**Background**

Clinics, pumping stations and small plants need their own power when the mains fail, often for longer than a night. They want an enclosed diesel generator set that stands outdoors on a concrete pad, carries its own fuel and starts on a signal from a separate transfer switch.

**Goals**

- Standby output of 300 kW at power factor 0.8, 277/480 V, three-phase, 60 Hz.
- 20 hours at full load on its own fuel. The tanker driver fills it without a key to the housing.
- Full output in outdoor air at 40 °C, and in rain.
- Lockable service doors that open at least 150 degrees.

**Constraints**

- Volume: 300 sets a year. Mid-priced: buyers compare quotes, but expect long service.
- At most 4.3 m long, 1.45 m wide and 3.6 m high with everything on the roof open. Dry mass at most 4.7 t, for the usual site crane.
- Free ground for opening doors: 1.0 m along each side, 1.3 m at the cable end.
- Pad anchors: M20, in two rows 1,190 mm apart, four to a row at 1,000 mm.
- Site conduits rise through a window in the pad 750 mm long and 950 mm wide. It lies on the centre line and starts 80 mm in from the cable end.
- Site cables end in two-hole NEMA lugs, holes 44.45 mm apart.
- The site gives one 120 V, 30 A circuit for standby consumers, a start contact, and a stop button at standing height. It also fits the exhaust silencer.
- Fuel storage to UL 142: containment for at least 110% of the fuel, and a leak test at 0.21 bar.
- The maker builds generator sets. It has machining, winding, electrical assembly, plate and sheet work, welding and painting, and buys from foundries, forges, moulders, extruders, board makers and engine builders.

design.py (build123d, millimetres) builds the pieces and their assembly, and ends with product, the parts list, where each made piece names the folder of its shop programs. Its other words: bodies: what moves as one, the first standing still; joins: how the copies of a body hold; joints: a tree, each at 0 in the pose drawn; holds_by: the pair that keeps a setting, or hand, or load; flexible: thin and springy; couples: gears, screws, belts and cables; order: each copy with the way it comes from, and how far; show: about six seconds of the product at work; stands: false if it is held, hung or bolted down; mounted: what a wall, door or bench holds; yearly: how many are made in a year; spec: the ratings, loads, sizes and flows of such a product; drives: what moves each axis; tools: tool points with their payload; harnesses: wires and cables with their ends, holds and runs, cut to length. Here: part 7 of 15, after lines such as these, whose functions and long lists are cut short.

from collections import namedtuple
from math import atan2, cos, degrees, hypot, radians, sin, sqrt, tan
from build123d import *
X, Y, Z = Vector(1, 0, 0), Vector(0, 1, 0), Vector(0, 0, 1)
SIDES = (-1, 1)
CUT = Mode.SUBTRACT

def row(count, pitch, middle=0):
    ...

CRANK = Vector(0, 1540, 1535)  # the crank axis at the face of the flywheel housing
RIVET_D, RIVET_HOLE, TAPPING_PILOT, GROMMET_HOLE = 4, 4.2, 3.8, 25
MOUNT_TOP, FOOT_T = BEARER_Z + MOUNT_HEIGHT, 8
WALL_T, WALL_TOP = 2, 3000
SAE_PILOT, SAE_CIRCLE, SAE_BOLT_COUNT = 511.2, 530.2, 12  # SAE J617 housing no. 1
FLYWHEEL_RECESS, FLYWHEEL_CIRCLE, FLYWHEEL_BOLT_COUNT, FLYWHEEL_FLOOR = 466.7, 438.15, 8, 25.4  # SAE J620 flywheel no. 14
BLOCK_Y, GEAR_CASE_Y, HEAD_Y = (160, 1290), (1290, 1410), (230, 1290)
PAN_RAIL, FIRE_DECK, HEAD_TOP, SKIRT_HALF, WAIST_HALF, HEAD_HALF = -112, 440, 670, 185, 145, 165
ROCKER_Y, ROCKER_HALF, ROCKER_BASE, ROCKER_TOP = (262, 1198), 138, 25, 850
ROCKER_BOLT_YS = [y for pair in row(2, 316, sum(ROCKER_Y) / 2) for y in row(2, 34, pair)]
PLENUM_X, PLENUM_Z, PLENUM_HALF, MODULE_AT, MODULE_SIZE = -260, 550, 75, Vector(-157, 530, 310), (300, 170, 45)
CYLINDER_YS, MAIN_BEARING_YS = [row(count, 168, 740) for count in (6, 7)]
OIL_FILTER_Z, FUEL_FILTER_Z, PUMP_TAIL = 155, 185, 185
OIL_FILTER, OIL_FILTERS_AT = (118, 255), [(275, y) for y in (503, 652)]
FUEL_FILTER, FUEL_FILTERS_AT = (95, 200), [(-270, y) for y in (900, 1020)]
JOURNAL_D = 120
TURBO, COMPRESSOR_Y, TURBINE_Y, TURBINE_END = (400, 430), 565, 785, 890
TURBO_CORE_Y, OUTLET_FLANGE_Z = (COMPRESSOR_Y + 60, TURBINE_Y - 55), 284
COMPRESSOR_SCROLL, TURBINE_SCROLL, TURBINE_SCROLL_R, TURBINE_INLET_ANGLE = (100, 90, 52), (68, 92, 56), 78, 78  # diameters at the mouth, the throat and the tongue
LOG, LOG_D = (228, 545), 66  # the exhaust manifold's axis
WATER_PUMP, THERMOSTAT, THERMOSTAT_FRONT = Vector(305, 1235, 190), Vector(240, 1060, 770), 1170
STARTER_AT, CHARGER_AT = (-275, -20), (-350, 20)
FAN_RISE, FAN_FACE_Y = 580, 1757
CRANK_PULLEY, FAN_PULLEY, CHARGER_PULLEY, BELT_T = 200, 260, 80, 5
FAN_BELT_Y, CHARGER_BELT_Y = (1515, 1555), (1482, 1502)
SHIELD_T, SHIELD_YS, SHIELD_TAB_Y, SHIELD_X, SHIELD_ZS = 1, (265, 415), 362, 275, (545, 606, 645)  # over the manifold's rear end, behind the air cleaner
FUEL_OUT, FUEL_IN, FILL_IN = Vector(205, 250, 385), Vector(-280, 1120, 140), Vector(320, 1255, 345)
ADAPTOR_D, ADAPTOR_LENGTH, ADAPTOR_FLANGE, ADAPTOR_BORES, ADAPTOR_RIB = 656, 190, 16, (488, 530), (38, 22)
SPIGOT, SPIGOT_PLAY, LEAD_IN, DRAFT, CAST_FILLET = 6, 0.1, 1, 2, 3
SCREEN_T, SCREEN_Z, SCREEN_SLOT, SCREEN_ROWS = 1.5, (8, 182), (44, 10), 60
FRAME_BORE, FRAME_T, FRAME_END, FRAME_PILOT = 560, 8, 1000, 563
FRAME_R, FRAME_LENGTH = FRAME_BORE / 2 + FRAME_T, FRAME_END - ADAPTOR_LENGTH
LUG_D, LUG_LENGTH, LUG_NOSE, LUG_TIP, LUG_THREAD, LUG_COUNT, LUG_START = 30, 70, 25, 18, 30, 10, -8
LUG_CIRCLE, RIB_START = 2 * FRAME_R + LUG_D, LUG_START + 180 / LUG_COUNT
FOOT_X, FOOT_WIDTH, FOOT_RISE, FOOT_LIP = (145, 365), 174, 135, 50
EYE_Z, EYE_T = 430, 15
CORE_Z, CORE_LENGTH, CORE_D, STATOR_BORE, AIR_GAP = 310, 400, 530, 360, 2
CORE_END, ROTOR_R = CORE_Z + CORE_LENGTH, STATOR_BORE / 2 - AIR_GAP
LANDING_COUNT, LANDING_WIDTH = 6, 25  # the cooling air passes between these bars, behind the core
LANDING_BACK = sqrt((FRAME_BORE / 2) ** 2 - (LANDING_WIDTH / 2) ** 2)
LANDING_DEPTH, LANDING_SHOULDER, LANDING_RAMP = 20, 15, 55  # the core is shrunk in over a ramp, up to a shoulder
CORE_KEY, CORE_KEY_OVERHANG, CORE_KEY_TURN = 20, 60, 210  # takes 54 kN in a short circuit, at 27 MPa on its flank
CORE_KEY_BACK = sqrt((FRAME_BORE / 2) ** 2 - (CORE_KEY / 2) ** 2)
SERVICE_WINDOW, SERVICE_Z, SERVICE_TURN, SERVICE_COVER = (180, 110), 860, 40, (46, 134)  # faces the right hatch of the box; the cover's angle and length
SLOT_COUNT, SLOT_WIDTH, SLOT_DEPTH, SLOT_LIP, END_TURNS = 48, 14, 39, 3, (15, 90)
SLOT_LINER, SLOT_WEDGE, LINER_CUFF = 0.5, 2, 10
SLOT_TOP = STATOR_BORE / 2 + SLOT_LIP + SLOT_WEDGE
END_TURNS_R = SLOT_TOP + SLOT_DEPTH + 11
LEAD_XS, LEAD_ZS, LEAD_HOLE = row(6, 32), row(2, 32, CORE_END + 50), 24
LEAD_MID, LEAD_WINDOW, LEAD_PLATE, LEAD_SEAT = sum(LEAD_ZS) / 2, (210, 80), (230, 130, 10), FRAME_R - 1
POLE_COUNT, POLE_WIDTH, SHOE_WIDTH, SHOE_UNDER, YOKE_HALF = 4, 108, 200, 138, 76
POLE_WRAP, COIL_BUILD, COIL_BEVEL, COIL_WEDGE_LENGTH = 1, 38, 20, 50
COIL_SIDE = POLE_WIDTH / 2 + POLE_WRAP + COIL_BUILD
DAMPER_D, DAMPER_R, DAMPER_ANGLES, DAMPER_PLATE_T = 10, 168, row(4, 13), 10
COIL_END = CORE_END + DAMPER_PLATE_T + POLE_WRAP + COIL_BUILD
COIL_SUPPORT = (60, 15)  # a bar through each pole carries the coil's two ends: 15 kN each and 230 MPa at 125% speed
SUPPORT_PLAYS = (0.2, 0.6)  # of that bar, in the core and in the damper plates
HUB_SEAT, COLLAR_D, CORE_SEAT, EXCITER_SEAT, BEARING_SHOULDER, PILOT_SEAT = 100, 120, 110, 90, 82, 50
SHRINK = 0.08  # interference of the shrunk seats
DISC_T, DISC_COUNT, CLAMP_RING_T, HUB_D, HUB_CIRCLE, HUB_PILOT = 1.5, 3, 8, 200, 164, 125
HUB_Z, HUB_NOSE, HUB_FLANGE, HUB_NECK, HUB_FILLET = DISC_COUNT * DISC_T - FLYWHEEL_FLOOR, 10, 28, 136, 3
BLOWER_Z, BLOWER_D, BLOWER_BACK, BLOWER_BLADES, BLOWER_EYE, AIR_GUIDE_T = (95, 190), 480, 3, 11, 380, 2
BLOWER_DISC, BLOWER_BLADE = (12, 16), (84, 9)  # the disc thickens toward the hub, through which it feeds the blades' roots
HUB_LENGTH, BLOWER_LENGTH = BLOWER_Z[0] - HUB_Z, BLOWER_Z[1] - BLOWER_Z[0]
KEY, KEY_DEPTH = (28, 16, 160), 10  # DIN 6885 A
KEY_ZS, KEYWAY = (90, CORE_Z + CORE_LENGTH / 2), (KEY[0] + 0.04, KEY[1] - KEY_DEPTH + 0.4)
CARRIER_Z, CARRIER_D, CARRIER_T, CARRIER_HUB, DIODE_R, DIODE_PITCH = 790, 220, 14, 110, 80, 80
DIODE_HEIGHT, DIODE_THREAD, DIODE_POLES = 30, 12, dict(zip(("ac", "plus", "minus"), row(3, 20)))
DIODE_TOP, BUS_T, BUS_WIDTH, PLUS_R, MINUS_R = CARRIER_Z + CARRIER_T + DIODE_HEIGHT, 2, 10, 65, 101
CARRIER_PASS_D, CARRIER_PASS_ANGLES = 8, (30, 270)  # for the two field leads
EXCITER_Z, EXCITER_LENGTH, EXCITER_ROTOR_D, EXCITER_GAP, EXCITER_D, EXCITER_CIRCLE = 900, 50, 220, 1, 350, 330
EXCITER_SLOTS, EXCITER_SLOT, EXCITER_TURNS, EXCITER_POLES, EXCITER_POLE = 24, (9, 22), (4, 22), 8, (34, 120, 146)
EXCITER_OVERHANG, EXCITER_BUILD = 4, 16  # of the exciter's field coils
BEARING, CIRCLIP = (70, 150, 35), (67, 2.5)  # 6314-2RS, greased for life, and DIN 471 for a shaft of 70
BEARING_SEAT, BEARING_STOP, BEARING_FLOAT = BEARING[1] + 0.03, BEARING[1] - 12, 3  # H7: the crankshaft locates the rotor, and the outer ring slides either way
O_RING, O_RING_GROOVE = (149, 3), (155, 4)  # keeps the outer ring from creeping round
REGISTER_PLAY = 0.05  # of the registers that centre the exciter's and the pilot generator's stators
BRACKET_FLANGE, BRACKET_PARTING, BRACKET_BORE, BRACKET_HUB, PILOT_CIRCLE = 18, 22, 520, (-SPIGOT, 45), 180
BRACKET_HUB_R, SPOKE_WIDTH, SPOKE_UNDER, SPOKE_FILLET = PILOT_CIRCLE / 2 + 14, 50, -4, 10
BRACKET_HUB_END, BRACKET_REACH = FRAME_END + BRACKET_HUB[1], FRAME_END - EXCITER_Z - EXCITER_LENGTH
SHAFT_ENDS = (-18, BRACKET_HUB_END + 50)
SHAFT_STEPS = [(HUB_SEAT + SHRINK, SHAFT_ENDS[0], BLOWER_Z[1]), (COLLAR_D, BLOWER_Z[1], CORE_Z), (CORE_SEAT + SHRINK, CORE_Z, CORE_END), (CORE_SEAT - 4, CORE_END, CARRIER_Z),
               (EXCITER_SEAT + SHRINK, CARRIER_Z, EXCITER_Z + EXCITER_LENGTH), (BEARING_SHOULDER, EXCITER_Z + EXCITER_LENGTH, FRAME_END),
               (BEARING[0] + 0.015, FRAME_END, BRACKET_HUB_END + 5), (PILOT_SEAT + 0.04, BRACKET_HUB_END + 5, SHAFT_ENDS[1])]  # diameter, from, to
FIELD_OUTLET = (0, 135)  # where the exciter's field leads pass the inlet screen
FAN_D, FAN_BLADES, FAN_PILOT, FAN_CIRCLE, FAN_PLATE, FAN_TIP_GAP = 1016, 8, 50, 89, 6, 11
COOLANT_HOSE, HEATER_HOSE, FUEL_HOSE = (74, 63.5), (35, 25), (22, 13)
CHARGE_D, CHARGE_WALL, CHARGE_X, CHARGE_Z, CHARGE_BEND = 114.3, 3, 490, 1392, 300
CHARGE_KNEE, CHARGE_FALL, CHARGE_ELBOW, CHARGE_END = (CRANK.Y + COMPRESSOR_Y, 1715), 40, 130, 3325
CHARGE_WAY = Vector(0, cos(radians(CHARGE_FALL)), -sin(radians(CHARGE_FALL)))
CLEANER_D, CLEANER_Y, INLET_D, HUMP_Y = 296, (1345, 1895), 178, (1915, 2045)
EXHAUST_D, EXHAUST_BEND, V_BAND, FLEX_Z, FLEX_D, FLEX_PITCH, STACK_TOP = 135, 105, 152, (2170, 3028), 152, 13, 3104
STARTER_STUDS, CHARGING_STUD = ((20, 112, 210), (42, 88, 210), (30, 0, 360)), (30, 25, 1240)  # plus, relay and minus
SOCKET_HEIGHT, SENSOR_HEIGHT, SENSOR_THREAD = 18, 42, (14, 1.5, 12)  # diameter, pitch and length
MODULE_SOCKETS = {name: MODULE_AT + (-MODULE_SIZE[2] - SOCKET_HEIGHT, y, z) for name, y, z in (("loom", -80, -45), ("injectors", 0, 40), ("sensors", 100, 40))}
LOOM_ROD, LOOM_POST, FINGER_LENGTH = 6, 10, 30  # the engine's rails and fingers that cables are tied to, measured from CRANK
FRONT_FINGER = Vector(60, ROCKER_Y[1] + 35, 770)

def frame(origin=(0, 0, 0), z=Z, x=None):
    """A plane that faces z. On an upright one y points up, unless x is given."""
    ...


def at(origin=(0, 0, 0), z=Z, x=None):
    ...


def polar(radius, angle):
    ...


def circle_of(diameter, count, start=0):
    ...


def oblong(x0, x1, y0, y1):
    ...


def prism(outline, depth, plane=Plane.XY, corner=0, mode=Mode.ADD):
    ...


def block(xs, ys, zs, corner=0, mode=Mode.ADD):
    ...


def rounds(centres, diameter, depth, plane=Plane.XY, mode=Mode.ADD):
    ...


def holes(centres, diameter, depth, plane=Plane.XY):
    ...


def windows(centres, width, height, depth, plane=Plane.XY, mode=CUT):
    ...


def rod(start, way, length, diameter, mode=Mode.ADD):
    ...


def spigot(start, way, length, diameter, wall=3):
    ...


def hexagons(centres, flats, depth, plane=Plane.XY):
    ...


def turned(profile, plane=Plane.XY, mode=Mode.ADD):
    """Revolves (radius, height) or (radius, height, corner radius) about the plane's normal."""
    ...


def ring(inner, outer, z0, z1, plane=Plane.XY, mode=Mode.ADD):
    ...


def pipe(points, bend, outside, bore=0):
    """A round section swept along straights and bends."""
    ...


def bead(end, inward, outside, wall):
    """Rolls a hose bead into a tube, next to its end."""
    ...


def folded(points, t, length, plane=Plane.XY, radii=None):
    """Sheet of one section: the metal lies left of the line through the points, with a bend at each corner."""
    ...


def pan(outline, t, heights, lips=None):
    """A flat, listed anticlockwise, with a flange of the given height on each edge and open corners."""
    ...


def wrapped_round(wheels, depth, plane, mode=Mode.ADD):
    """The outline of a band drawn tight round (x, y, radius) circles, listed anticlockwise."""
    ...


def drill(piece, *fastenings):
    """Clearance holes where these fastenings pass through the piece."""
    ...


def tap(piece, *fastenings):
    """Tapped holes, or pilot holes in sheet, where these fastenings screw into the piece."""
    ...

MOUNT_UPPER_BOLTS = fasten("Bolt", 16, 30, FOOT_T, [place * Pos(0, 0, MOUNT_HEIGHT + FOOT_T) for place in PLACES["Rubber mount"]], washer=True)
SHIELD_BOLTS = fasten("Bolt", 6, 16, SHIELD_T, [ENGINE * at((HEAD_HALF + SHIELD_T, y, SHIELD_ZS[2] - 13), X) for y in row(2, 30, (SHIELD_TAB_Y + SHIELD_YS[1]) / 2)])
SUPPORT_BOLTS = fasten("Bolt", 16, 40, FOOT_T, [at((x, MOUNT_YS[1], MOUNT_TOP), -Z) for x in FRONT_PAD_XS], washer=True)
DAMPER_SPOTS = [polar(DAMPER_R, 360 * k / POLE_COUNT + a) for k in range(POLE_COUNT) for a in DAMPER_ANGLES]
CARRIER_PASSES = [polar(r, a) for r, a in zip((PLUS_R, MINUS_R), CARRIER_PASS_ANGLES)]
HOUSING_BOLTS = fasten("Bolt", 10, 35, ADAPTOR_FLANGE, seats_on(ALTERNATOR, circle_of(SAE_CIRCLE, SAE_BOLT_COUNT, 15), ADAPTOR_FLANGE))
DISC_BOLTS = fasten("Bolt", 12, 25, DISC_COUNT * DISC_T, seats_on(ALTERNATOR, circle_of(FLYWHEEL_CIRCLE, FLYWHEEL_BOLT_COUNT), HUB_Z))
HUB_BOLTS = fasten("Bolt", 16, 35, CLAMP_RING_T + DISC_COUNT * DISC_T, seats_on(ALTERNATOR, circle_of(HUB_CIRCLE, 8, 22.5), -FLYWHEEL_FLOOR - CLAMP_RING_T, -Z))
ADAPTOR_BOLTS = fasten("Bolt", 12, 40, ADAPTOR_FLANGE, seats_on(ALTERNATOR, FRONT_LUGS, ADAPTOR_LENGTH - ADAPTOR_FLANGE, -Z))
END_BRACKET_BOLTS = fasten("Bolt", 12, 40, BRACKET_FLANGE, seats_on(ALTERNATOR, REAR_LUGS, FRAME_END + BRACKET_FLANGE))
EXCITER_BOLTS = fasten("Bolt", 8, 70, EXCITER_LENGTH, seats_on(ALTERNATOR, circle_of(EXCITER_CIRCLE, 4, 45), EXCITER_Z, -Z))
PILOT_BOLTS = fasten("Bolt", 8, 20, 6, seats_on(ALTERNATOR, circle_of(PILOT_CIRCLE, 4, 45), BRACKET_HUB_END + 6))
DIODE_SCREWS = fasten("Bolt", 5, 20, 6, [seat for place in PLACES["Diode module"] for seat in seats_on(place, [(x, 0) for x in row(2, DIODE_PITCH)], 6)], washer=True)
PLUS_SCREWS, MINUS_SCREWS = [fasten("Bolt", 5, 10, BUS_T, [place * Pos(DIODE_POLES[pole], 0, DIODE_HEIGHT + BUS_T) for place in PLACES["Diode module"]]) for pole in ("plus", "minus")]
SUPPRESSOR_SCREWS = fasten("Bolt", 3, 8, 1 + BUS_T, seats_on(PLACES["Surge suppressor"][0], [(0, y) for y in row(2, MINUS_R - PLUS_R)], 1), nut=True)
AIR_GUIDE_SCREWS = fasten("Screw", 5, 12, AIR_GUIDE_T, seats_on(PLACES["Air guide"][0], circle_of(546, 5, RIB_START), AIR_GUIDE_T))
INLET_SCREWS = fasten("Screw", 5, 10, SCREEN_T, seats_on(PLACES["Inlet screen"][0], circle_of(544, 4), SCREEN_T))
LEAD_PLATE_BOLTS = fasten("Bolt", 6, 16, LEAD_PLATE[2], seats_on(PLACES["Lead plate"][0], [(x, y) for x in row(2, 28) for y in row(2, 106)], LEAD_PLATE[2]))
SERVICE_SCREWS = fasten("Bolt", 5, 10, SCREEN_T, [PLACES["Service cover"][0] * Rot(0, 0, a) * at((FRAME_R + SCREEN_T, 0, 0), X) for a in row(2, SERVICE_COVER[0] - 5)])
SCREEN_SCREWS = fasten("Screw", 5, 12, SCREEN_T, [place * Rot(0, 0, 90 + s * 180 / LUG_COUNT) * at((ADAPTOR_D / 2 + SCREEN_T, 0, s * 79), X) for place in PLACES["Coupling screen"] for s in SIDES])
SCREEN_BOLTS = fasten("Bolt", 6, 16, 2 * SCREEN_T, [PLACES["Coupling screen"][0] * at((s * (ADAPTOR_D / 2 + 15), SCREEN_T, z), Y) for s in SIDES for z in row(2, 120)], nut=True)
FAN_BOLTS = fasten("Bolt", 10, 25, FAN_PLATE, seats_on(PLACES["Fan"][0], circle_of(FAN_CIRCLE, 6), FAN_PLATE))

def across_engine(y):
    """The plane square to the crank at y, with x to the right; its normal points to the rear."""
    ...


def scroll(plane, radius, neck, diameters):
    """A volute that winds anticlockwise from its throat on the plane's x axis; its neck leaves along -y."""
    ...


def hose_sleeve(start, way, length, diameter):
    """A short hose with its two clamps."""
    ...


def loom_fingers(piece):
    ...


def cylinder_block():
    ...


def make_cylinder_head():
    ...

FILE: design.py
def make_water_pump():
    """With its pipe to the oil cooler and the bypass from the thermostat."""
    seats = [cylinder_block(), make_cylinder_head()]
    with BuildPart() as pump:
        turned([(0, -75), (68, -75), (68, -60), (55, -55), (55, -45), (88, -45, 30), (88, 45, 30), (0, 45)], frame(WATER_PUMP, Y))
        rod(WATER_PUMP, Y, GEAR_CASE_Y[0] - WATER_PUMP.Y, 100)
        hexagons(circle_of(100, 4, 30), 13, 6, frame(WATER_PUMP - Y * 75, -Y))
        spigot(WATER_PUMP - Z * 60, -Z, PUMP_TAIL - 60, COOLANT_HOSE[1])
        spigot(FILL_IN, -Z, 80, HEATER_HOSE[1])
        pipe([(290, 1232, 245), (290, 1170, 330), (290, 1065, 330), (235, 950, 232), (222, 880, 232)], 50, 56)
        hose_sleeve((290, 1082, 330), Y, 72, 68)
        pipe([(268, THERMOSTAT_FRONT - 20, 640), (268, 1225, 640), (268, 1225, 260)], 45, 30)
        hose_sleeve((268, 1225, 350), Z, 60, 40)
        add(seats, mode=CUT)
    return pump.part


def make_turbo_core():
    """The turbocharger's bearing housing, with its oil lines and the boost hose."""
    (x, z), (rear, front), y = TURBO, TURBO_CORE_Y, sum(TURBO_CORE_Y) / 2 + 5
    seats = [cylinder_block(), make_cylinder_head()]
    with BuildPart() as core:
        turned([(0, rear), (88, rear), (88, rear + 8), (48, rear + 16), (48, front - 14), (70, front - 10), (70, front), (0, front)], frame((x, 0, z), Y))
        pipe([(x - 20, y, z + 30), (x - 70, y, 655), (HEAD_HALF - 5, y, 650)], 45, 16)
        pipe([(x, y, z - 35), (x, y, z - 110), (240, y, 250)], 45, 26)
        pipe([(CHARGE_X + 5, rear + 2, z - 70), (x + 55, rear + 28, z + 70), (x - 85, rear + 36, 630), (HEAD_HALF - 5, rear + 36, 620)], 60, 10)
        add(seats, mode=CUT)
    return core.part


def make_crankshaft():
    r, pulley = JOURNAL_D / 2 - 0.05, CRANK_PULLEY / 2
    with BuildPart() as crank:
        turned([(0, 50), (130, 50), (130, FLYWHEEL_FLOOR), (FLYWHEEL_RECESS / 2, FLYWHEEL_FLOOR), (FLYWHEEL_RECESS / 2, 15), (245, 15), (245, 90), (252, 90), (252, 110), (75, 110), (75, 119.8), (r, 119.8),
                (r, GEAR_CASE_Y[1] + 0.2), (75, GEAR_CASE_Y[1] + 0.2), (75, 1425), (170, 1425), (170, 1470), (pulley, 1470), (pulley, FAN_BELT_Y[1] + 6), (0, FAN_BELT_Y[1] + 6)], frame(z=Y))
        tap("Crankshaft", DISC_BOLTS)
    return crank.part


def make_rocker_cover():
    base, bolts = HEAD_TOP + ROCKER_BASE, [(s * (ROCKER_HALF - 2), y) for s in SIDES for y in ROCKER_BOLT_YS]
    with BuildPart() as cover:
        block((-ROCKER_HALF, ROCKER_HALF), ROCKER_Y, (base, ROCKER_TOP), 42)
        chamfer(cover.edges().group_by(Axis.Z)[-1], 25)
        fillet([edge for level in cover.edges().filter_by(Plane.XY).group_by(Axis.Z)[1:] for edge in level], 16)
        holes(bolts, 24, ROCKER_TOP - base, Plane.XY.offset(base))
        block(row(2, 2 * ROCKER_HALF + 28), (ROCKER_Y[0] - 14, ROCKER_Y[1] + 14), (HEAD_TOP, base), 40)
        rounds(bolts, 18, 22, Plane.XY.offset(base))
        hexagons(bolts, 13, 30, Plane.XY.offset(base))
        loom_fingers("Rocker cover")
        rod(FRONT_FINGER + (10 - FINGER_LENGTH, LOOM_ROD, 0), -Y, 50, LOOM_POST)
        rod(FRONT_FINGER + X * 10, -X, FINGER_LENGTH, LOOM_ROD)
    return cover.part


def make_exhaust_manifold():
    """In three lengths with slip joints, and with the turbine housing."""
    (x, z), rear, front, face = LOG, CYLINDER_YS[0], CYLINDER_YS[-1], frame((HEAD_HALF, 0, 0), X)
    across, up = polar(1, TURBINE_INLET_ANGLE)
    turbine = frame((TURBO[0], TURBINE_Y, TURBO[1]), Y, Vector(across, 0, up))
    foot = Plane(Location(turbine) * at((TURBINE_SCROLL_R, -128, 0), Y))
    with BuildPart() as manifold:
        pipe([(HEAD_HALF + 5, rear, z), (x, rear, z), (x, front, z), (HEAD_HALF + 5, front, z)], 45, LOG_D)
        turned([(0, MAIN_BEARING_YS[2] - 25), (43, MAIN_BEARING_YS[2] - 25, 6), (43, MAIN_BEARING_YS[4] + 25, 6), (0, MAIN_BEARING_YS[4] + 25)], frame((x, 0, z), Y))
        rounds([(y, z) for y in CYLINDER_YS[1:-1]], 56, x - HEAD_HALF, face)
        for y in CYLINDER_YS:
            wrapped_round([(y - 42, z - 42, 15), (y, z, 40), (y + 42, z + 42, 15), (y, z, 40)], 14, face)
        hexagons([(y + s * 42, z + s * 42) for y in CYLINDER_YS for s in SIDES], 15, 26, face)
        turned([(0, TURBO_CORE_Y[1]), (82, TURBO_CORE_Y[1], 8), (82, TURBINE_Y + 55, 8), (68, TURBINE_Y + 55), (68, TURBINE_END - 6), (V_BAND / 2, TURBINE_END - 6),
                (V_BAND / 2, TURBINE_END), (0, TURBINE_END)], turbine.offset(-TURBINE_Y))
        scroll(turbine, TURBINE_SCROLL_R, 170, TURBINE_SCROLL)
        turned([(0, 0), (45, 0), (60, TURBINE_END - TURBINE_Y), (0, TURBINE_END - TURBINE_Y)], turbine, CUT)
        prism(oblong(*row(2, 92), *row(2, 126)), 22, foot, corner=14)
        hexagons(oblong(*row(2, 66), *row(2, 100)), 15, 31, foot)
    return manifold.part


def make_manifold_shield():  # shades the heater's hose, thermostat and cord
    (rear, front), (skirt, top, tab) = SHIELD_YS, SHIELD_ZS
    with BuildPart() as shield:
        folded([(HEAD_HALF, tab), (HEAD_HALF, top), (SHIELD_X, top), (SHIELD_X, skirt)], SHIELD_T, front - rear, across_engine(front))
        block((HEAD_HALF, HEAD_HALF + 4), (rear, SHIELD_TAB_Y), (top, tab), mode=CUT)
        drill("Manifold shield", SHIELD_BOLTS)
    return shield.part


def make_turbo_compressor():
    wheel, r, back = frame((TURBO[0], COMPRESSOR_Y, TURBO[1]), -Y), INLET_D / 2, COMPRESSOR_Y - TURBO_CORE_Y[0]
    with BuildPart() as compressor:
        turned([(0, back), (106, back, 3), (106, back + 12, 3), (96, back + 12), (96, 52, 5), (r, 52), (r, 105), (0, 105)], wheel)
        scroll(wheel, CHARGE_X - TURBO[0], TURBO[1] - OUTLET_FLANGE_Z, COMPRESSOR_SCROLL)
        turned([(0, 48), (50, 48), (r - 4, 105), (0, 105)], wheel, CUT)
    return compressor.part

def make_compressor_elbow():
    top, knee = Vector(CHARGE_X, COMPRESSOR_Y, OUTLET_FLANGE_Z), Vector(CHARGE_X, *CHARGE_KNEE) - CRANK
    with BuildPart() as elbow:
        pipe([top - Z * 14, knee, knee + CHARGE_WAY * CHARGE_ELBOW], 85, CHARGE_D, CHARGE_D - 8)
        bead(knee + CHARGE_WAY * CHARGE_ELBOW, -CHARGE_WAY, CHARGE_D, 4)
        ring(90, 132, -24, 0, frame(top))  # V-band, and its bolt
        rod(top + (-30, -70, -12), X, 70, 18)
    return elbow.part


def make_intake_manifold():
    knee, face = Vector(-CHARGE_X, *CHARGE_KNEE) - CRANK, frame((-HEAD_HALF, 0, PLENUM_Z), -X)
    bolts = [(-y, 90) for y in CYLINDER_YS]
    with BuildPart() as manifold:
        prism(oblong(-CYLINDER_YS[-1] - 50, 50 - CYLINDER_YS[0], -PLENUM_HALF, PLENUM_HALF), -PLENUM_X - HEAD_HALF, face, corner=40)
        fillet(manifold.edges().group_by(Axis.X)[0], 36)
        for y in row(3, 2 * (CYLINDER_YS[1] - CYLINDER_YS[0]), 740):  # a runner to each pair of cylinders
            turned([(0, 0), (48, 0), (48, 88, 34), (0, 88)], frame((-HEAD_HALF, y, PLENUM_Z + 48), -X))
        prism(oblong(*row(2, 140, -COMPRESSOR_Y), *row(2, 140)), 60, face.offset(48), corner=24)  # the inlet elbow's flange
        hexagons(oblong(*row(2, 108, -COMPRESSOR_Y), *row(2, 108)), 16, 8, face.offset(108))
        prism(oblong(-CYLINDER_YS[-1] - 30, 30 - CYLINDER_YS[0], 0, 105), 14, face, corner=15)
        hexagons(bolts, 16, 22, face)
        pipe([(PLENUM_X + 10, COMPRESSOR_Y, PLENUM_Z), (-CHARGE_X, COMPRESSOR_Y, PLENUM_Z), knee, knee + CHARGE_WAY * CHARGE_ELBOW], 110, CHARGE_D, CHARGE_D - 8)
        bead(knee + CHARGE_WAY * CHARGE_ELBOW, -CHARGE_WAY, CHARGE_D, 4)
    return manifold.part


def make_engine_module():
    (length, height, depth), face = MODULE_SIZE, frame(MODULE_AT, -X)
    with BuildPart() as module:
        prism(oblong(*row(2, length), *row(2, height)), depth, face, corner=10)
        windows([(x, -40) for x in row(9, 16, -45)], 5, 60, depth + 8, face, Mode.ADD)  # fins
        hexagons(oblong(*row(2, length - 26), *row(2, height - 26)), 13, depth + 6, face)
        for socket in MODULE_SOCKETS.values():
            prism(oblong(-24, 24, -14, 14), SOCKET_HEIGHT, frame(socket, X), corner=4)
    return module.part


def make_pressure_sensor(flats=27, body=24, threaded=False):
    d, _, length = SENSOR_THREAD
    with BuildPart() as sensor:
        hexagons([(0, 0)], flats, 10)
        rod((0, 0, 0), Z, SENSOR_HEIGHT - 14, body)
        block((-12, 12), (-9, 9), (SENSOR_HEIGHT - 14, SENSOR_HEIGHT), 4)
        if threaded:
            rod((0, 0, 0), -Z, length, d)
    return sensor.part


def make_temperature_sensor():
    return make_pressure_sensor(19, 14)


def make_speed_pickup():  # counts the teeth of the flywheel's ring gear
    return make_pressure_sensor(24, 16)


def make_coolant_level_switch():
    return make_pressure_sensor(22, 17, threaded=True)


def make_heater_thermostat():
    return make_pressure_sensor(30, 28, threaded=True)


def make_drain_cock():
    with BuildPart() as cock:
        hexagons([(0, 0)], 32, 14)
        rod((0, 0, 0), Z, 50, 30)
        hexagons([(0, 0)], 32, 14, Plane.XY.offset(44))
        rod((0, 0, 30), Y, 32, 12)
        block((-6, 6), (30, 35), (5, 55))
        rod((0, 0, 58), -Z, 20, 13, CUT)
    return cock.part


def make_oil_filter(size=OIL_FILTER):
    d, length = size
    with BuildPart() as can:
        turned([(0, -length), (d / 2, -length, 14), (d / 2, -12), (d / 2 + 1.5, -12), (d / 2 + 1.5, -3), (d / 2 - 8, -3), (d / 2 - 8, 0), (0, 0)])
    return can.part


def make_fuel_filter():
    return make_oil_filter(FUEL_FILTER)


def make_starter():
    with BuildPart() as starter:
        turned([(0, 0), (72, 0), (72, 15), (55, 20), (55, 90), (65, 95), (65, 360, 10), (0, 360)])
        rod((20, 95, 40), Z, 170, 80)  # solenoid
        hexagons(circle_of(90, 2, 90), 13, 6, Plane.XY.offset(360))  # through bolts
        ring(120, 134, 290, 330)  # brush cover
        for stud, d, length in zip(STARTER_STUDS, (12, 5, 12), (24, 14, 24)):
            rod(stud, Z, length, d)
    return starter.part


def make_charging_alternator():
    end = CHARGER_BELT_Y[0] - 10
    with BuildPart() as case:
        turned([(0, 1240), (72, 1240, 15), (72, 1405, 15), (30, 1405), (30, end), (11, end), (11, 1300), (0, 1300)])
        with Locations(*[Rot(0, 0, a) * Pos(72, 0, z) for a in row(15, 20) for z in (1275, 1370)]):  # air slots
            Box(12, 10, 30, mode=CUT)
        block((-80, -50), (-20, 20), (1320, 1385))
        rod(CHARGING_STUD, -Z, 18, 8)
    return case.part


def make_charger_pulley():
    (y0, y1), r = CHARGER_BELT_Y, CHARGER_PULLEY / 2
    with BuildPart() as pulley:
        turned([(0, 1301), (10.97, 1301), (10.97, y0 - 9.8), (r + 4, y0 - 9.8), (r + 4, y0 - 1), (r, y0 - 1), (r, y1 + 1), (r + 4, y1 + 1), (r + 4, y1 + 4), (0, y1 + 4)])
        hexagons([(0, 0)], 24, 10, Plane.XY.offset(y1 + 4))
    return pulley.part


def make_fan_hub():
    start, r = GEAR_CASE_Y[1] + 90.2, FAN_PULLEY / 2
    with BuildPart() as hub:
        turned([(0, start + 62), (25.03, start + 62), (25.03, start), (60, start), (60, FAN_BELT_Y[0] - 6), (r, FAN_BELT_Y[0] - 6), (r, FAN_BELT_Y[1] + 6), (58, FAN_BELT_Y[1] + 6),
                (58, FAN_FACE_Y), (FAN_PILOT / 2 - 0.05, FAN_FACE_Y), (FAN_PILOT / 2 - 0.05, FAN_FACE_Y + 8), (0, FAN_FACE_Y + 8)])
        tap("Fan hub", FAN_BOLTS)
    return hub.part


def belt(centre, pulley, ys):
    with BuildPart() as band:
        for over, mode in ((BELT_T, Mode.ADD), (0, CUT)):
            wrapped_round([(0, 0, CRANK_PULLEY / 2 + over), (*centre, pulley / 2 + over)], ys[1] - ys[0], across_engine(ys[1]), mode)
    return band.part


def make_fan_belt():
    return belt((0, FAN_RISE), FAN_PULLEY, FAN_BELT_Y)


def make_charger_belt():
    return belt(CHARGER_AT, CHARGER_PULLEY, CHARGER_BELT_Y)


def make_engine_support():
    with BuildPart() as support:
        pan(oblong(-FOOT_X[1], FOOT_X[1], -70, 70), FOOT_T, (60, 0, 60, 0))
        drill("Engine support", MOUNT_UPPER_BOLTS, SUPPORT_BOLTS)
    return support.part


# ======== Alternator


def spigot_profile(bore, pilot):
    """A spigot with its lead-in, under a flange at z = 0."""
    r = (pilot - SPIGOT_PLAY) / 2
    return [(bore / 2, -SPIGOT), (r - LEAD_IN, -SPIGOT), (r, LEAD_IN - SPIGOT), (r, 0)]


def blend_roots(casting):
    """Fillets round the feet of the ribs that stand on a casting's faces."""
    fillet([edge for face in casting.faces().filter_by(GeomType.PLANE) for wire in face.inner_wires() if len(wire.edges()) > 1 for edge in wire.edges()], CAST_FILLET)


def adaptor_cage(flanges, r):
    """Two flanges, given by their profiles from the bore outward, and the ten ribs that blend into them."""
    (depth, width), t = ADAPTOR_RIB, ADAPTOR_FLANGE
    beyond = ADAPTOR_D / 2 + 2 * depth
    with BuildPart() as cage:
        for plane, profile in zip((Plane.XY, frame((0, 0, ADAPTOR_LENGTH), -Z)), flanges):
            turned([*profile, (beyond, profile[-1][1]), (beyond, t), (profile[0][0], t)], plane)
        with BuildSketch(Plane.XY.offset(t)):
            with PolarLocations(ADAPTOR_D / 2, LUG_COUNT, RIB_START):
                RectangleRounded(2 * depth, width, 6)
        extrude(amount=ADAPTOR_LENGTH - 2 * t)
        blend_roots(cage)
        ring(2 * r, 3 * beyond, -t, ADAPTOR_LENGTH + t, mode=CUT)
    return cage.part


def make_adaptor():
    cage = adaptor_cage([spigot_profile(bore, pilot) for bore, pilot in zip(ADAPTOR_BORES, (SAE_PILOT, FRAME_PILOT))], ADAPTOR_D / 2)
    with BuildPart() as adaptor:
        add(cage)
        drill("Adaptor", HOUSING_BOLTS, ADAPTOR_BOLTS)
        tap("Adaptor", SCREEN_SCREWS, AIR_GUIDE_SCREWS)
    return adaptor.part


def make_air_guide():  # leads the air into the eye of the rotor's fan
    with BuildPart() as guide:
        ring(BLOWER_EYE, FRAME_BORE - 2, 0, AIR_GUIDE_T)
        drill("Air guide", AIR_GUIDE_SCREWS)
    return guide.part


def make_coupling_screen():
    r, t, width, ear = ADAPTOR_D / 2, SCREEN_T, SCREEN_Z[1] - SCREEN_Z[0], 26
    with BuildPart() as screen:
        with BuildSketch() as section:
            for radius, lift, mode in ((r + t, t, Mode.ADD), (r, 0, CUT)):
                Circle(radius, mode=mode)
                with Locations((0, lift)):
                    Rectangle(2 * (r + ear), 2 * r, align=(Align.CENTER, Align.MAX), mode=mode)
            fillet([v for v in section.vertices() if abs(hypot(v.X, v.Y) - r - t) < 0.01], t)
            fillet([v for v in section.vertices() if abs(hypot(v.X, v.Y) - r) < 0.01], 2 * t)
        extrude(amount=width / 2, both=True)
        with Locations(*[Rot(0, 0, a) * Pos(r, 0, z) for a in row(SCREEN_ROWS, 2.9, 90) for z in row(3, SCREEN_SLOT[0] + 6)]):
            Box(4 * t, SCREEN_SLOT[1], SCREEN_SLOT[0], mode=CUT)
        drill("Coupling screen", SCREEN_BOLTS, SCREEN_SCREWS)
    return screen.part


def make_stator_frame():
    middle = LEAD_MID - ADAPTOR_LENGTH
    with BuildPart() as shell:
        ring(FRAME_BORE, 2 * FRAME_R, 0, FRAME_LENGTH)
        for z, way in ((0, Z), (FRAME_LENGTH, -Z)):
            rod((0, 0, z), way, SPIGOT + 3, FRAME_PILOT, CUT)
        block((-40, 40), (LEAD_SEAT, FRAME_R + 1), row(2, LEAD_PLATE[1] + 4, middle), mode=CUT)
        prism(oblong(*row(2, LEAD_WINDOW[0]), *row(2, LEAD_WINDOW[1], middle)), FRAME_R, frame(z=Y), corner=15, mode=CUT)
        prism(oblong(*row(2, SERVICE_WINDOW[0]), *row(2, SERVICE_WINDOW[1], SERVICE_Z - ADAPTOR_LENGTH)), FRAME_R + 1, frame(z=polar(1, SERVICE_TURN)), corner=15, mode=CUT)
        tap("Stator frame", LEAD_PLATE_BOLTS, SERVICE_SCREWS)
    return shell.part


def make_service_cover():
    angle, length = SERVICE_COVER
    with BuildPart() as cover:
        with BuildSketch(Plane.XZ.rotated((0, 0, -angle / 2))):
            with Locations((FRAME_R + SCREEN_T / 2, 0)):
                Rectangle(SCREEN_T, length)
        revolve(revolution_arc=angle)
        drill("Service cover", SERVICE_SCREWS)
    return cover.part


def make_landing_bar():
    face, ramp, end = LANDING_BACK - LANDING_DEPTH, LANDING_DEPTH * tan(radians(LANDING_RAMP)), CORE_LENGTH + LANDING_SHOULDER
    with BuildPart() as bar:
        prism([(face, 0), (LANDING_BACK, -ramp), (LANDING_BACK, end), (face, end)], LANDING_WIDTH, Plane.XZ.offset(-LANDING_WIDTH / 2))
        rod((0, 0, CORE_LENGTH), -Z, CORE_LENGTH + ramp, CORE_D - SHRINK, CUT)
    return bar.part


def make_core_key():
    with BuildPart() as key:
        block((CORE_KEY_BACK - CORE_KEY, CORE_KEY_BACK), row(2, CORE_KEY), (-CORE_KEY_OVERHANG, CORE_LENGTH + CORE_KEY_OVERHANG))
    return key.part


def make_lead_skirt():  # closes the wedge between the flat lead plate and the round frame
    x, y, depth = LEAD_WINDOW[0] / 2 + 7, LEAD_WINDOW[1] / 2 + 12, 19
    with BuildPart() as skirt:
        folded([(60, -y), (x, -y), (x, y), (60, y)], WALL_T, depth, Plane.XY.offset(-depth))
        rod((0, -y, -LEAD_SEAT), Y, 2 * y, 2 * FRAME_R, CUT)
    return skirt.part


def make_lead_plate():  # closes the frame's window and braces the twelve leads
    width, length, t = LEAD_PLATE
    with BuildPart() as plate:
        block(row(2, width), row(2, length), (0, t))
        holes([(x, z - LEAD_MID) for x in LEAD_XS for z in LEAD_ZS], LEAD_HOLE, t)
        drill("Lead plate", LEAD_PLATE_BOLTS)
    return plate.part


def make_frame_lug():
    with BuildPart() as lug:
        turned([(0, 0), (LUG_D / 2, 0), (LUG_D / 2, LUG_LENGTH - LUG_NOSE), (LUG_TIP / 2, LUG_LENGTH), (0, LUG_LENGTH)])
        holes([(0, 0)], ADAPTOR_BOLTS.d, LUG_THREAD)
    return lug.part


def make_alternator_foot():
    (x0, x1), half = FOOT_X, FOOT_WIDTH / 2
    across = Plane.XZ.offset(-half)
    with BuildPart() as foot:
        pan(oblong(x0, x1, -half, half), FOOT_T, (FOOT_RISE, FOOT_LIP, FOOT_RISE, 0))
        holes([(0, CRANK.Z - MOUNT_TOP)], 2 * FRAME_R, FOOT_WIDTH, across)
        prism([(x1, FOOT_LIP + 2), (x1, FOOT_RISE), (x1 - 90, FOOT_RISE)], FOOT_WIDTH, across, mode=CUT)
        drill("Alternator foot", MOUNT_UPPER_BOLTS)
    return foot.part


def make_lifting_eye():
    with BuildPart() as eye:
        wrapped_round([(0, FRAME_R - 30, 70), (0, FRAME_R + 45, 40)], EYE_T, Plane.XY)
        holes([(0, 0)], 2 * FRAME_R, EYE_T)
        holes([(0, FRAME_R + 45)], 40, EYE_T)
    return eye.part


def make_stator_core():
    with BuildPart() as core:
        with BuildSketch():
            Circle(CORE_D / 2)
            Circle(STATOR_BORE / 2, mode=CUT)
            with PolarLocations(SLOT_TOP + (SLOT_DEPTH - SLOT_WEDGE) / 2, SLOT_COUNT):
                Rectangle(SLOT_DEPTH + SLOT_WEDGE, SLOT_WIDTH, mode=CUT)
            with PolarLocations(STATOR_BORE / 2, SLOT_COUNT):
                Rectangle(3 * SLOT_LIP, 4, mode=CUT)
            with PolarLocations(CORE_KEY_BACK - CORE_KEY / 2, 1, CORE_KEY_TURN):
                Rectangle(CORE_KEY + 1, CORE_KEY + 0.1, mode=CUT)
        extrude(amount=CORE_LENGTH)
    return core.part


def make_slot_liner():
    half = SLOT_WIDTH / 2
    with BuildPart() as liner:
        folded([(0, -half), (SLOT_DEPTH, -half), (SLOT_DEPTH, half), (0, half)], SLOT_LINER, CORE_LENGTH + 2 * LINER_CUFF)
    return liner.part


def make_slot_wedge():
    with BuildPart() as wedge:
        block((-SLOT_WEDGE, 0), row(2, SLOT_WIDTH), (0, CORE_LENGTH + 2 * LINER_CUFF))
    return wedge.part


def slot_winding(count, width, depth, middle, length, end_turns, inner, outer):
    with BuildPart() as winding:
        with BuildSketch(Plane.XY.offset(-end_turns[0])) as sides:
            with PolarLocations(middle, count):
                Rectangle(depth, width)
            chamfer(sides.vertices(), SLOT_LINER)
        extrude(amount=length + 2 * end_turns[0])
        for plane in (frame(z=-Z), Plane.XY.offset(length)):
            turned([(inner, end_turns[0]), (outer, end_turns[0]), (outer, end_turns[1], 0.4 * (outer - inner)), (inner, end_turns[1], 0.4 * (outer - inner))], plane)
    return winding.part


def make_stator_winding():
    depth = SLOT_DEPTH - SLOT_LINER
    return slot_winding(SLOT_COUNT, SLOT_WIDTH - 2 * SLOT_LINER, depth, SLOT_TOP + depth / 2, CORE_LENGTH, END_TURNS, SLOT_TOP + 1, END_TURNS_R)


def make_rotor_shaft():
    groove = FRAME_END + BEARING[2]
    with BuildPart() as shaft:
        turned([(0, SHAFT_ENDS[0]), *[(d / 2, z) for d, *ends in SHAFT_STEPS for z in ends], (0, SHAFT_ENDS[1])])
        rims = shaft.edges().filter_by(GeomType.CIRCLE).group_by(Axis.Z)
        chamfer([level.sort_by(SortBy.RADIUS)[-1] for level in rims], LEAD_IN)
        ring(CIRCLIP[0], BEARING[0] + 1, groove, groove + CIRCLIP[1] + 0.15, mode=CUT)
        for z, seat in zip(KEY_ZS, (HUB_SEAT, CORE_SEAT)):
            with BuildSketch(frame((0, seat / 2 - KEY_DEPTH, z), Y)):
                SlotOverall(KEY[2], KEY[0], rotation=90)
            extrude(amount=KEY[1], mode=CUT)
    return shaft.part


def make_circlip():
    with BuildPart() as clip:
        ring(CIRCLIP[0], CIRCLIP[0] + 13, 0, CIRCLIP[1])
        block((-3, 3), (0, CIRCLIP[0]), (0, CIRCLIP[1]), mode=CUT)
    return clip.part


def make_shaft_key():
    with BuildPart() as key:
        with BuildSketch():
            SlotOverall(KEY[2], KEY[0], rotation=90)
        extrude(amount=KEY[1])
    return key.part


def keyway(seat, z0, z1):
    block(row(2, KEYWAY[0]), (0, seat / 2 + KEYWAY[1]), (z0, z1), mode=CUT)


def pole_star(r, pole_width, bore, length, play):
    """Four poles with their shoes round a square yoke."""
    with BuildSketch() as star:
        Rectangle(2 * YOKE_HALF, 2 * YOKE_HALF)
        with PolarLocations(r / 2, POLE_COUNT):
            Rectangle(r, pole_width)
        with PolarLocations(SHOE_UNDER + 30, POLE_COUNT):
            Rectangle(60, SHOE_WIDTH)
        Circle(r, mode=Mode.INTERSECT)
        Circle(bore / 2, mode=CUT)
        with Locations(*DAMPER_SPOTS):
            Circle(DAMPER_D / 2 + 0.1, mode=CUT)
        with PolarLocations(SHOE_UNDER + COIL_SUPPORT[1] / 2, POLE_COUNT):
            Rectangle(COIL_SUPPORT[1] + play, COIL_SUPPORT[0] + play, mode=CUT)
    extrude(star.sketch, amount=length)


def make_rotor_core():
    with BuildPart() as core:
        pole_star(ROTOR_R, POLE_WIDTH, CORE_SEAT, CORE_LENGTH, SUPPORT_PLAYS[0])
        keyway(CORE_SEAT, 0, CORE_LENGTH)
    return core.part


def make_damper_plate():  # shorts the damper bars and clamps the stack
    with BuildPart() as plate:
        pole_star(ROTOR_R, POLE_WIDTH - 2 * DAMPER_PLATE_T, COLLAR_D + 4, DAMPER_PLATE_T, SUPPORT_PLAYS[1])
        with Locations(*[Rot(0, 0, degrees(atan2(y, x))) * Pos(ROTOR_R, 0, DAMPER_PLATE_T / 2) for x, y in DAMPER_SPOTS]):
            Box(2 * (ROTOR_R - DAMPER_R), DAMPER_D - 2, DAMPER_PLATE_T, mode=CUT)  # open for the weld
        block(row(2, KEY[0] + 4), (0, COLLAR_D / 2 + 4), (0, DAMPER_PLATE_T), mode=CUT)  # passes the key
    return plate.part


def make_damper_bar():
    with BuildPart() as bar:
        rod((0, 0, 0), Z, CORE_LENGTH + 2 * DAMPER_PLATE_T, DAMPER_D)
    return bar.part


def make_coil_support():
    width, depth = COIL_SUPPORT
    with BuildPart() as bar:
        block(row(2, width), row(2, CORE_LENGTH + 2 * (COIL_END - CORE_END)), (SHOE_UNDER, SHOE_UNDER + depth))
    return bar.part


def pole_coil(width, length, overhang, build, z0, z1):
    block(row(2, width + 2 * build), row(2, length + 2 * (overhang + build)), (z0, z1), overhang + build)
    block(row(2, width), row(2, length + 2 * overhang), (z0, z1), overhang, CUT)


def make_pole_insulation():
    with BuildPart() as wrap:
        pole_coil(POLE_WIDTH, CORE_LENGTH, DAMPER_PLATE_T, POLE_WRAP, YOKE_HALF, SHOE_UNDER)
        pole_coil(POLE_WIDTH, CORE_LENGTH, DAMPER_PLATE_T, POLE_WRAP + COIL_BUILD - COIL_BEVEL + 1, YOKE_HALF, YOKE_HALF + POLE_WRAP)
        pole_coil(POLE_WIDTH, CORE_LENGTH, DAMPER_PLATE_T, POLE_WRAP + COIL_BUILD, SHOE_UNDER - POLE_WRAP, SHOE_UNDER)
    return wrap.part


def make_field_coil():
    with BuildPart() as coil:
        pole_coil(POLE_WIDTH + 2 * POLE_WRAP, CORE_LENGTH, DAMPER_PLATE_T + POLE_WRAP, COIL_BUILD, YOKE_HALF + POLE_WRAP, SHOE_UNDER - POLE_WRAP)
        chamfer(coil.faces().sort_by(Axis.Z)[0].outer_wire().edges(), COIL_BEVEL)  # clears the next pole's coil
    return coil.part


def coil_wedge_section():
    """Outline and hollow of a triangle that lies on two coils and hooks under both pole tips."""
    leg, tip = SHOE_UNDER - COIL_SIDE, SHOE_WIDTH / 2 - COIL_SIDE
    return [(0, 0), (leg, 0), (leg, tip), (tip, leg), (0, leg)], [(4, 4), (leg - 4, 4), (4, leg - 4)]


def make_coil_wedge():  # keeps the coils' sides from spreading at speed
    outline, hollow = coil_wedge_section()
    with BuildPart() as wedge:
        prism(outline, COIL_WEDGE_LENGTH)
        prism(hollow, COIL_WEDGE_LENGTH, mode=CUT)
    return wedge.part


def make_drive_hub():
    bore, pilot = HUB_SEAT / 2, (HUB_PILOT - SPIGOT_PLAY) / 2
    with BuildPart() as hub:
        turned([(bore, -HUB_NOSE), (pilot - LEAD_IN, -HUB_NOSE), (pilot, LEAD_IN - HUB_NOSE), (pilot, 0), (HUB_D / 2, 0), (HUB_D / 2, HUB_FLANGE), (HUB_NECK / 2, HUB_FLANGE, HUB_FILLET),
                (HUB_NECK / 2, HUB_LENGTH), (bore + LEAD_IN, HUB_LENGTH), (bore, HUB_LENGTH - LEAD_IN)])
        keyway(HUB_SEAT, -HUB_NOSE, HUB_LENGTH)
        tap("Drive hub", HUB_BOLTS)
    return hub.part


def make_flex_disc():
    with BuildPart() as disc:
        ring(HUB_PILOT, FLYWHEEL_RECESS - 0.1, 0, DISC_T)
        drill("Flex disc", HUB_BOLTS, DISC_BOLTS)
    return disc.part


def make_disc_clamp_ring():
    with BuildPart() as clamp:
        ring(HUB_PILOT + 0.5, HUB_D, 0, CLAMP_RING_T)
        drill("Disc clamp ring", HUB_BOLTS)
    return clamp.part


def rotor_fan_casting(bore, stock=0):
    r, hub = BLOWER_D / 2, HUB_NECK / 2
    face, root = [BLOWER_BACK + t for t in BLOWER_DISC]
    with BuildPart() as casting:
        turned([(bore / 2, -stock), (hub + 2, -stock), (hub + 2.5, BLOWER_BACK, 2), (r + stock, BLOWER_BACK), (r + 0.8 * stock, face), (r - 95, face), (hub + 2, root, 8),
                (hub - 2 * stock / (BLOWER_LENGTH - root), BLOWER_LENGTH + stock), (bore / 2, BLOWER_LENGTH + stock)])
        with BuildSketch(Plane.XY.offset(face)):
            with PolarLocations(r - 47, BLOWER_BLADES):
                SlotOverall(*BLOWER_BLADE)
        extrude(amount=BLOWER_LENGTH - face, taper=1.5)
        blend_roots(casting)
    return casting.part


def make_rotor_fan():
    casting = rotor_fan_casting(HUB_SEAT)
    with BuildPart() as fan:
        add(casting)
        keyway(HUB_SEAT, 0, BLOWER_LENGTH)
    return fan.part


def make_diode_carrier():
    bore, hub, length = EXCITER_SEAT / 2, CARRIER_HUB / 2, EXCITER_Z - CARRIER_Z
    with BuildPart() as carrier:
        turned([(bore, LEAD_IN), (bore + LEAD_IN, 0), (CARRIER_D / 2, 0), (CARRIER_D / 2, CARRIER_T), (hub, CARRIER_T, HUB_FILLET), (hub, length), (bore, length)])
        holes(CARRIER_PASSES, CARRIER_PASS_D, CARRIER_T)
        tap("Diode carrier", DIODE_SCREWS)
    return carrier.part


def make_diode_module():
    terminals = [(x, 0) for x in DIODE_POLES.values()]
    with BuildPart() as module:
        block(row(2, 93), row(2, 20), (0, 6), 2)  # 20 mm power module
        block(row(2, 66), row(2, 20), (6, DIODE_HEIGHT - 4))
        rounds(terminals, 11, 4, Plane.XY.offset(DIODE_HEIGHT - 4))
        holes(terminals, 5, DIODE_THREAD, Plane.XY.offset(DIODE_HEIGHT - DIODE_THREAD))
        holes([(x, 0) for x in row(2, DIODE_PITCH)], 6.3, 6)
    return module.part


def bus_ring(piece, r, pole):
    """A copper ring with a tab to the like terminal of each diode module."""
    x = DIODE_POLES[pole]
    with BuildPart() as bus:
        with BuildSketch():
            Circle(r + BUS_WIDTH / 2)
            Circle(r - BUS_WIDTH / 2, mode=CUT)
            with PolarLocations((r + hypot(x, DIODE_R)) / 2, 3, degrees(atan2(DIODE_R, x))):
                SlotCenterToCenter(abs(r - hypot(x, DIODE_R)), BUS_WIDTH - 0.5)
        extrude(amount=BUS_T)
        drill(piece, PLUS_SCREWS, MINUS_SCREWS, SUPPRESSOR_SCREWS)
    return bus.part


def make_plus_ring():
    return bus_ring("Plus ring", PLUS_R, "plus")


def make_minus_ring():
    return bus_ring("Minus ring", MINUS_R, "minus")


def make_surge_suppressor():
    with BuildPart() as varistor:
        block((-4, 4), row(2, MINUS_R - PLUS_R + 8), (0, 1), 2)
        rod((0, 0, 0), Z, 8, 23)
        drill("Surge suppressor", SUPPRESSOR_SCREWS)
    return varistor.part


def make_exciter_armature():
    (width, depth), r = EXCITER_SLOT, EXCITER_ROTOR_D / 2
    with BuildPart() as core:
        with BuildSketch():
            Circle(r)
            Circle(EXCITER_SEAT / 2, mode=CUT)
            with PolarLocations(r - SLOT_LIP - depth / 2, EXCITER_SLOTS):
                Rectangle(depth, width, mode=CUT)
            with PolarLocations(r, EXCITER_SLOTS):
                Rectangle(3 * SLOT_LIP, 3, mode=CUT)
        extrude(amount=EXCITER_LENGTH)
    return core.part


def make_armature_liner():  # its long side is folded over the winding, and closes the slot's mouth
    (width, depth), cuff = EXCITER_SLOT, EXCITER_TURNS[0]
    half = width / 2
    with BuildPart() as liner:
        folded([(-2 * SLOT_LINER, half), (-depth, half), (-depth, -half), (0, -half), (0, half)], SLOT_LINER, EXCITER_LENGTH + 2 * cuff, Plane.XY.offset(-cuff))
    return liner.part


def make_armature_winding():
    (width, depth), top = EXCITER_SLOT, EXCITER_ROTOR_D / 2 - SLOT_LIP
    return slot_winding(EXCITER_SLOTS, width - 2 * SLOT_LINER, depth - 2 * SLOT_LINER, top - depth / 2, EXCITER_LENGTH, EXCITER_TURNS, top - depth - 2, top + 1)


def make_exciter_stator():
    (width, under, root), bore = EXCITER_POLE, EXCITER_ROTOR_D / 2 + EXCITER_GAP
    with BuildPart() as core:
        with BuildSketch():
            Circle(EXCITER_D / 2)
            Circle(root + 6, mode=CUT)
            with PolarLocations((under + root) / 2, EXCITER_POLES):
                Rectangle(root - under + 20, width)
            with PolarLocations(under - 10, EXCITER_POLES):
                Rectangle(20, 62)
            Circle(bore, mode=CUT)
        extrude(amount=EXCITER_LENGTH)
        drill("Exciter stator", EXCITER_BOLTS)
    return core.part


def make_exciter_pole_wrap():
    width, under, root = EXCITER_POLE
    with BuildPart() as wrap:
        pole_coil(width, EXCITER_LENGTH, EXCITER_OVERHANG, POLE_WRAP, under, root)
        pole_coil(width, EXCITER_LENGTH, EXCITER_OVERHANG, POLE_WRAP + EXCITER_BUILD, under, under + POLE_WRAP)
    return wrap.part


def make_exciter_coil():
    width, under, root = EXCITER_POLE
    with BuildPart() as coil:
        pole_coil(width + 2 * POLE_WRAP, EXCITER_LENGTH, EXCITER_OVERHANG + POLE_WRAP, EXCITER_BUILD, under + POLE_WRAP, root)
    return coil.part

def end_bracket_casting(stock=0):
    """A rim, a hub and four spokes, between which the cooling air enters. All lean away from the parting."""
    hub, rim, outer, under = BRACKET_HUB_R, BRACKET_BORE / 2, BRACKET_HUB[1] + stock, -2 * SPIGOT
    with BuildSketch(frame((0, 0, BRACKET_PARTING), -Z)) as outline:
        Circle(FRAME_R + 2)
        for turn in (45, 135):
            SlotCenterToCenter(LUG_CIRCLE, SPOKE_WIDTH - 6, rotation=turn)
        fillet([v for v in outline.vertices() if abs(hypot(v.X, v.Y) - FRAME_R - 2) < 0.01 and abs(v.Y) > 1], SPOKE_FILLET)
    extrude(outline.sketch, amount=BRACKET_PARTING + SPIGOT + stock, taper=DRAFT)
    with BuildSketch(Plane.XY.offset(under)) as inlets:
        Circle(rim + 1)
        Circle(hub + 8, mode=CUT)
        for turn in (45, 135):
            Rectangle(LUG_CIRCLE, SPOKE_WIDTH, rotation=turn, mode=CUT)
        fillet([v for v in inlets.vertices() if abs(v.Y) > 1], SPOKE_FILLET)
    extrude(inlets.sketch, amount=BRACKET_PARTING - under, taper=DRAFT, mode=CUT)
    turned([(hub + 10, under), (hub + 30, SPOKE_UNDER, 5), (rim - 24, SPOKE_UNDER, 5), (rim - 4, under)], mode=CUT)
    rod((0, 0, BRACKET_FLANGE + stock), Z, BRACKET_PARTING, 2 * LUG_CIRCLE, CUT)
    rod((0, 0, 0), Z, outer, 2 * hub)
    for spot in circle_of(EXCITER_CIRCLE + 8, 4, 45):  # the posts of the exciter's stator
        turned([(0, -BRACKET_REACH - SPIGOT - stock), (17, -BRACKET_REACH - SPIGOT - stock), (19, SPOKE_UNDER, CAST_FILLET), (23, SPOKE_UNDER), (23, 0), (0, 0)], frame(spot))


def exciter_register():
    """The step in the four posts, with its lead-in."""
    r, tip = (EXCITER_D + REGISTER_PLAY) / 2, -BRACKET_REACH - SPIGOT
    return [(r + LEAD_IN, tip), (r, tip + LEAD_IN), (r, -BRACKET_REACH)]


def make_end_bracket():
    with BuildPart() as bracket:
        end_bracket_casting()
        turned([*spigot_profile(BRACKET_BORE, FRAME_PILOT)[1:], (LUG_CIRCLE, 0), (LUG_CIRCLE, -SPIGOT)], mode=CUT)
        turned([*exciter_register(), (0, -BRACKET_REACH), (0, -BRACKET_REACH - SPIGOT)], mode=CUT)
        rod((0, 0, BRACKET_HUB[0]), Z, BEARING[2] + BEARING_FLOAT - BRACKET_HUB[0], BEARING_SEAT, CUT)
        ring(BEARING[1], O_RING_GROOVE[0], *row(2, O_RING_GROOVE[1], BEARING[2] / 2), mode=CUT)
        turned([(0, 0), (BEARING_SEAT / 2 + LEAD_IN, 0), (BEARING_SEAT / 2, 3 * LEAD_IN), (0, 3 * LEAD_IN)], Plane.XY.offset(BRACKET_HUB[0]), CUT)
        rod((0, 0, 0), Z, BRACKET_HUB[1], BEARING_STOP, CUT)
        drill("End bracket", END_BRACKET_BOLTS)
        tap("End bracket", EXCITER_BOLTS, PILOT_BOLTS, INLET_SCREWS)
    return bracket.part


def make_inlet_screen():
    with BuildPart() as screen:
        with BuildSketch():
            Circle(FRAME_BORE / 2)
            Circle(BRACKET_HUB_R + 3, mode=CUT)
            with Locations(*[Rot(0, 0, 90 * k + a) * Pos(205, 0) for k in range(4) for a in row(15, 5)]):
                Rectangle(100, 10, mode=CUT)
            with Locations(FIELD_OUTLET):
                Circle(GROMMET_HOLE / 2, mode=CUT)
        extrude(amount=SCREEN_T)
        drill("Inlet screen", INLET_SCREWS)
    return screen.part


def make_grommet():
    r, lip = GROMMET_HOLE / 2, WALL_T / 2
    with BuildPart() as grommet:
        turned([(r - 3, -5), (r + 1.5, -5, 3), (r + 1.5, -lip), (r, -lip), (r, lip), (r + 1.5, lip), (r + 1.5, 5, 3), (r - 3, 5)])
    return grommet.part


def make_bearing_inner_ring():
    with BuildPart() as inner:
        ring(BEARING[0], 95.6, 0, BEARING[2])
    return inner.part


def make_bearing_outer_ring():
    with BuildPart() as outer:
        ring(96.2, BEARING[1], 0, BEARING[2])
    return outer.part


def make_bearing_o_ring():
    bore, cord = O_RING
    with BuildPart() as o_ring:
        Torus((bore + cord) / 2, cord / 2)
    return o_ring.part


def make_pilot_stator():
    r, register = PILOT_CIRCLE / 2 + 12, (BEARING_STOP - REGISTER_PLAY) / 2
    with BuildPart() as stator:
        turned([(56, -5), (register - LEAD_IN, -5), (register, LEAD_IN - 5), (register, 0), (r, 0), (r, 6), (76, 6), (76, 62, 6), (0, 62), (0, 56), (56, 56)])
        drill("Pilot stator", PILOT_BOLTS)
    return stator.part
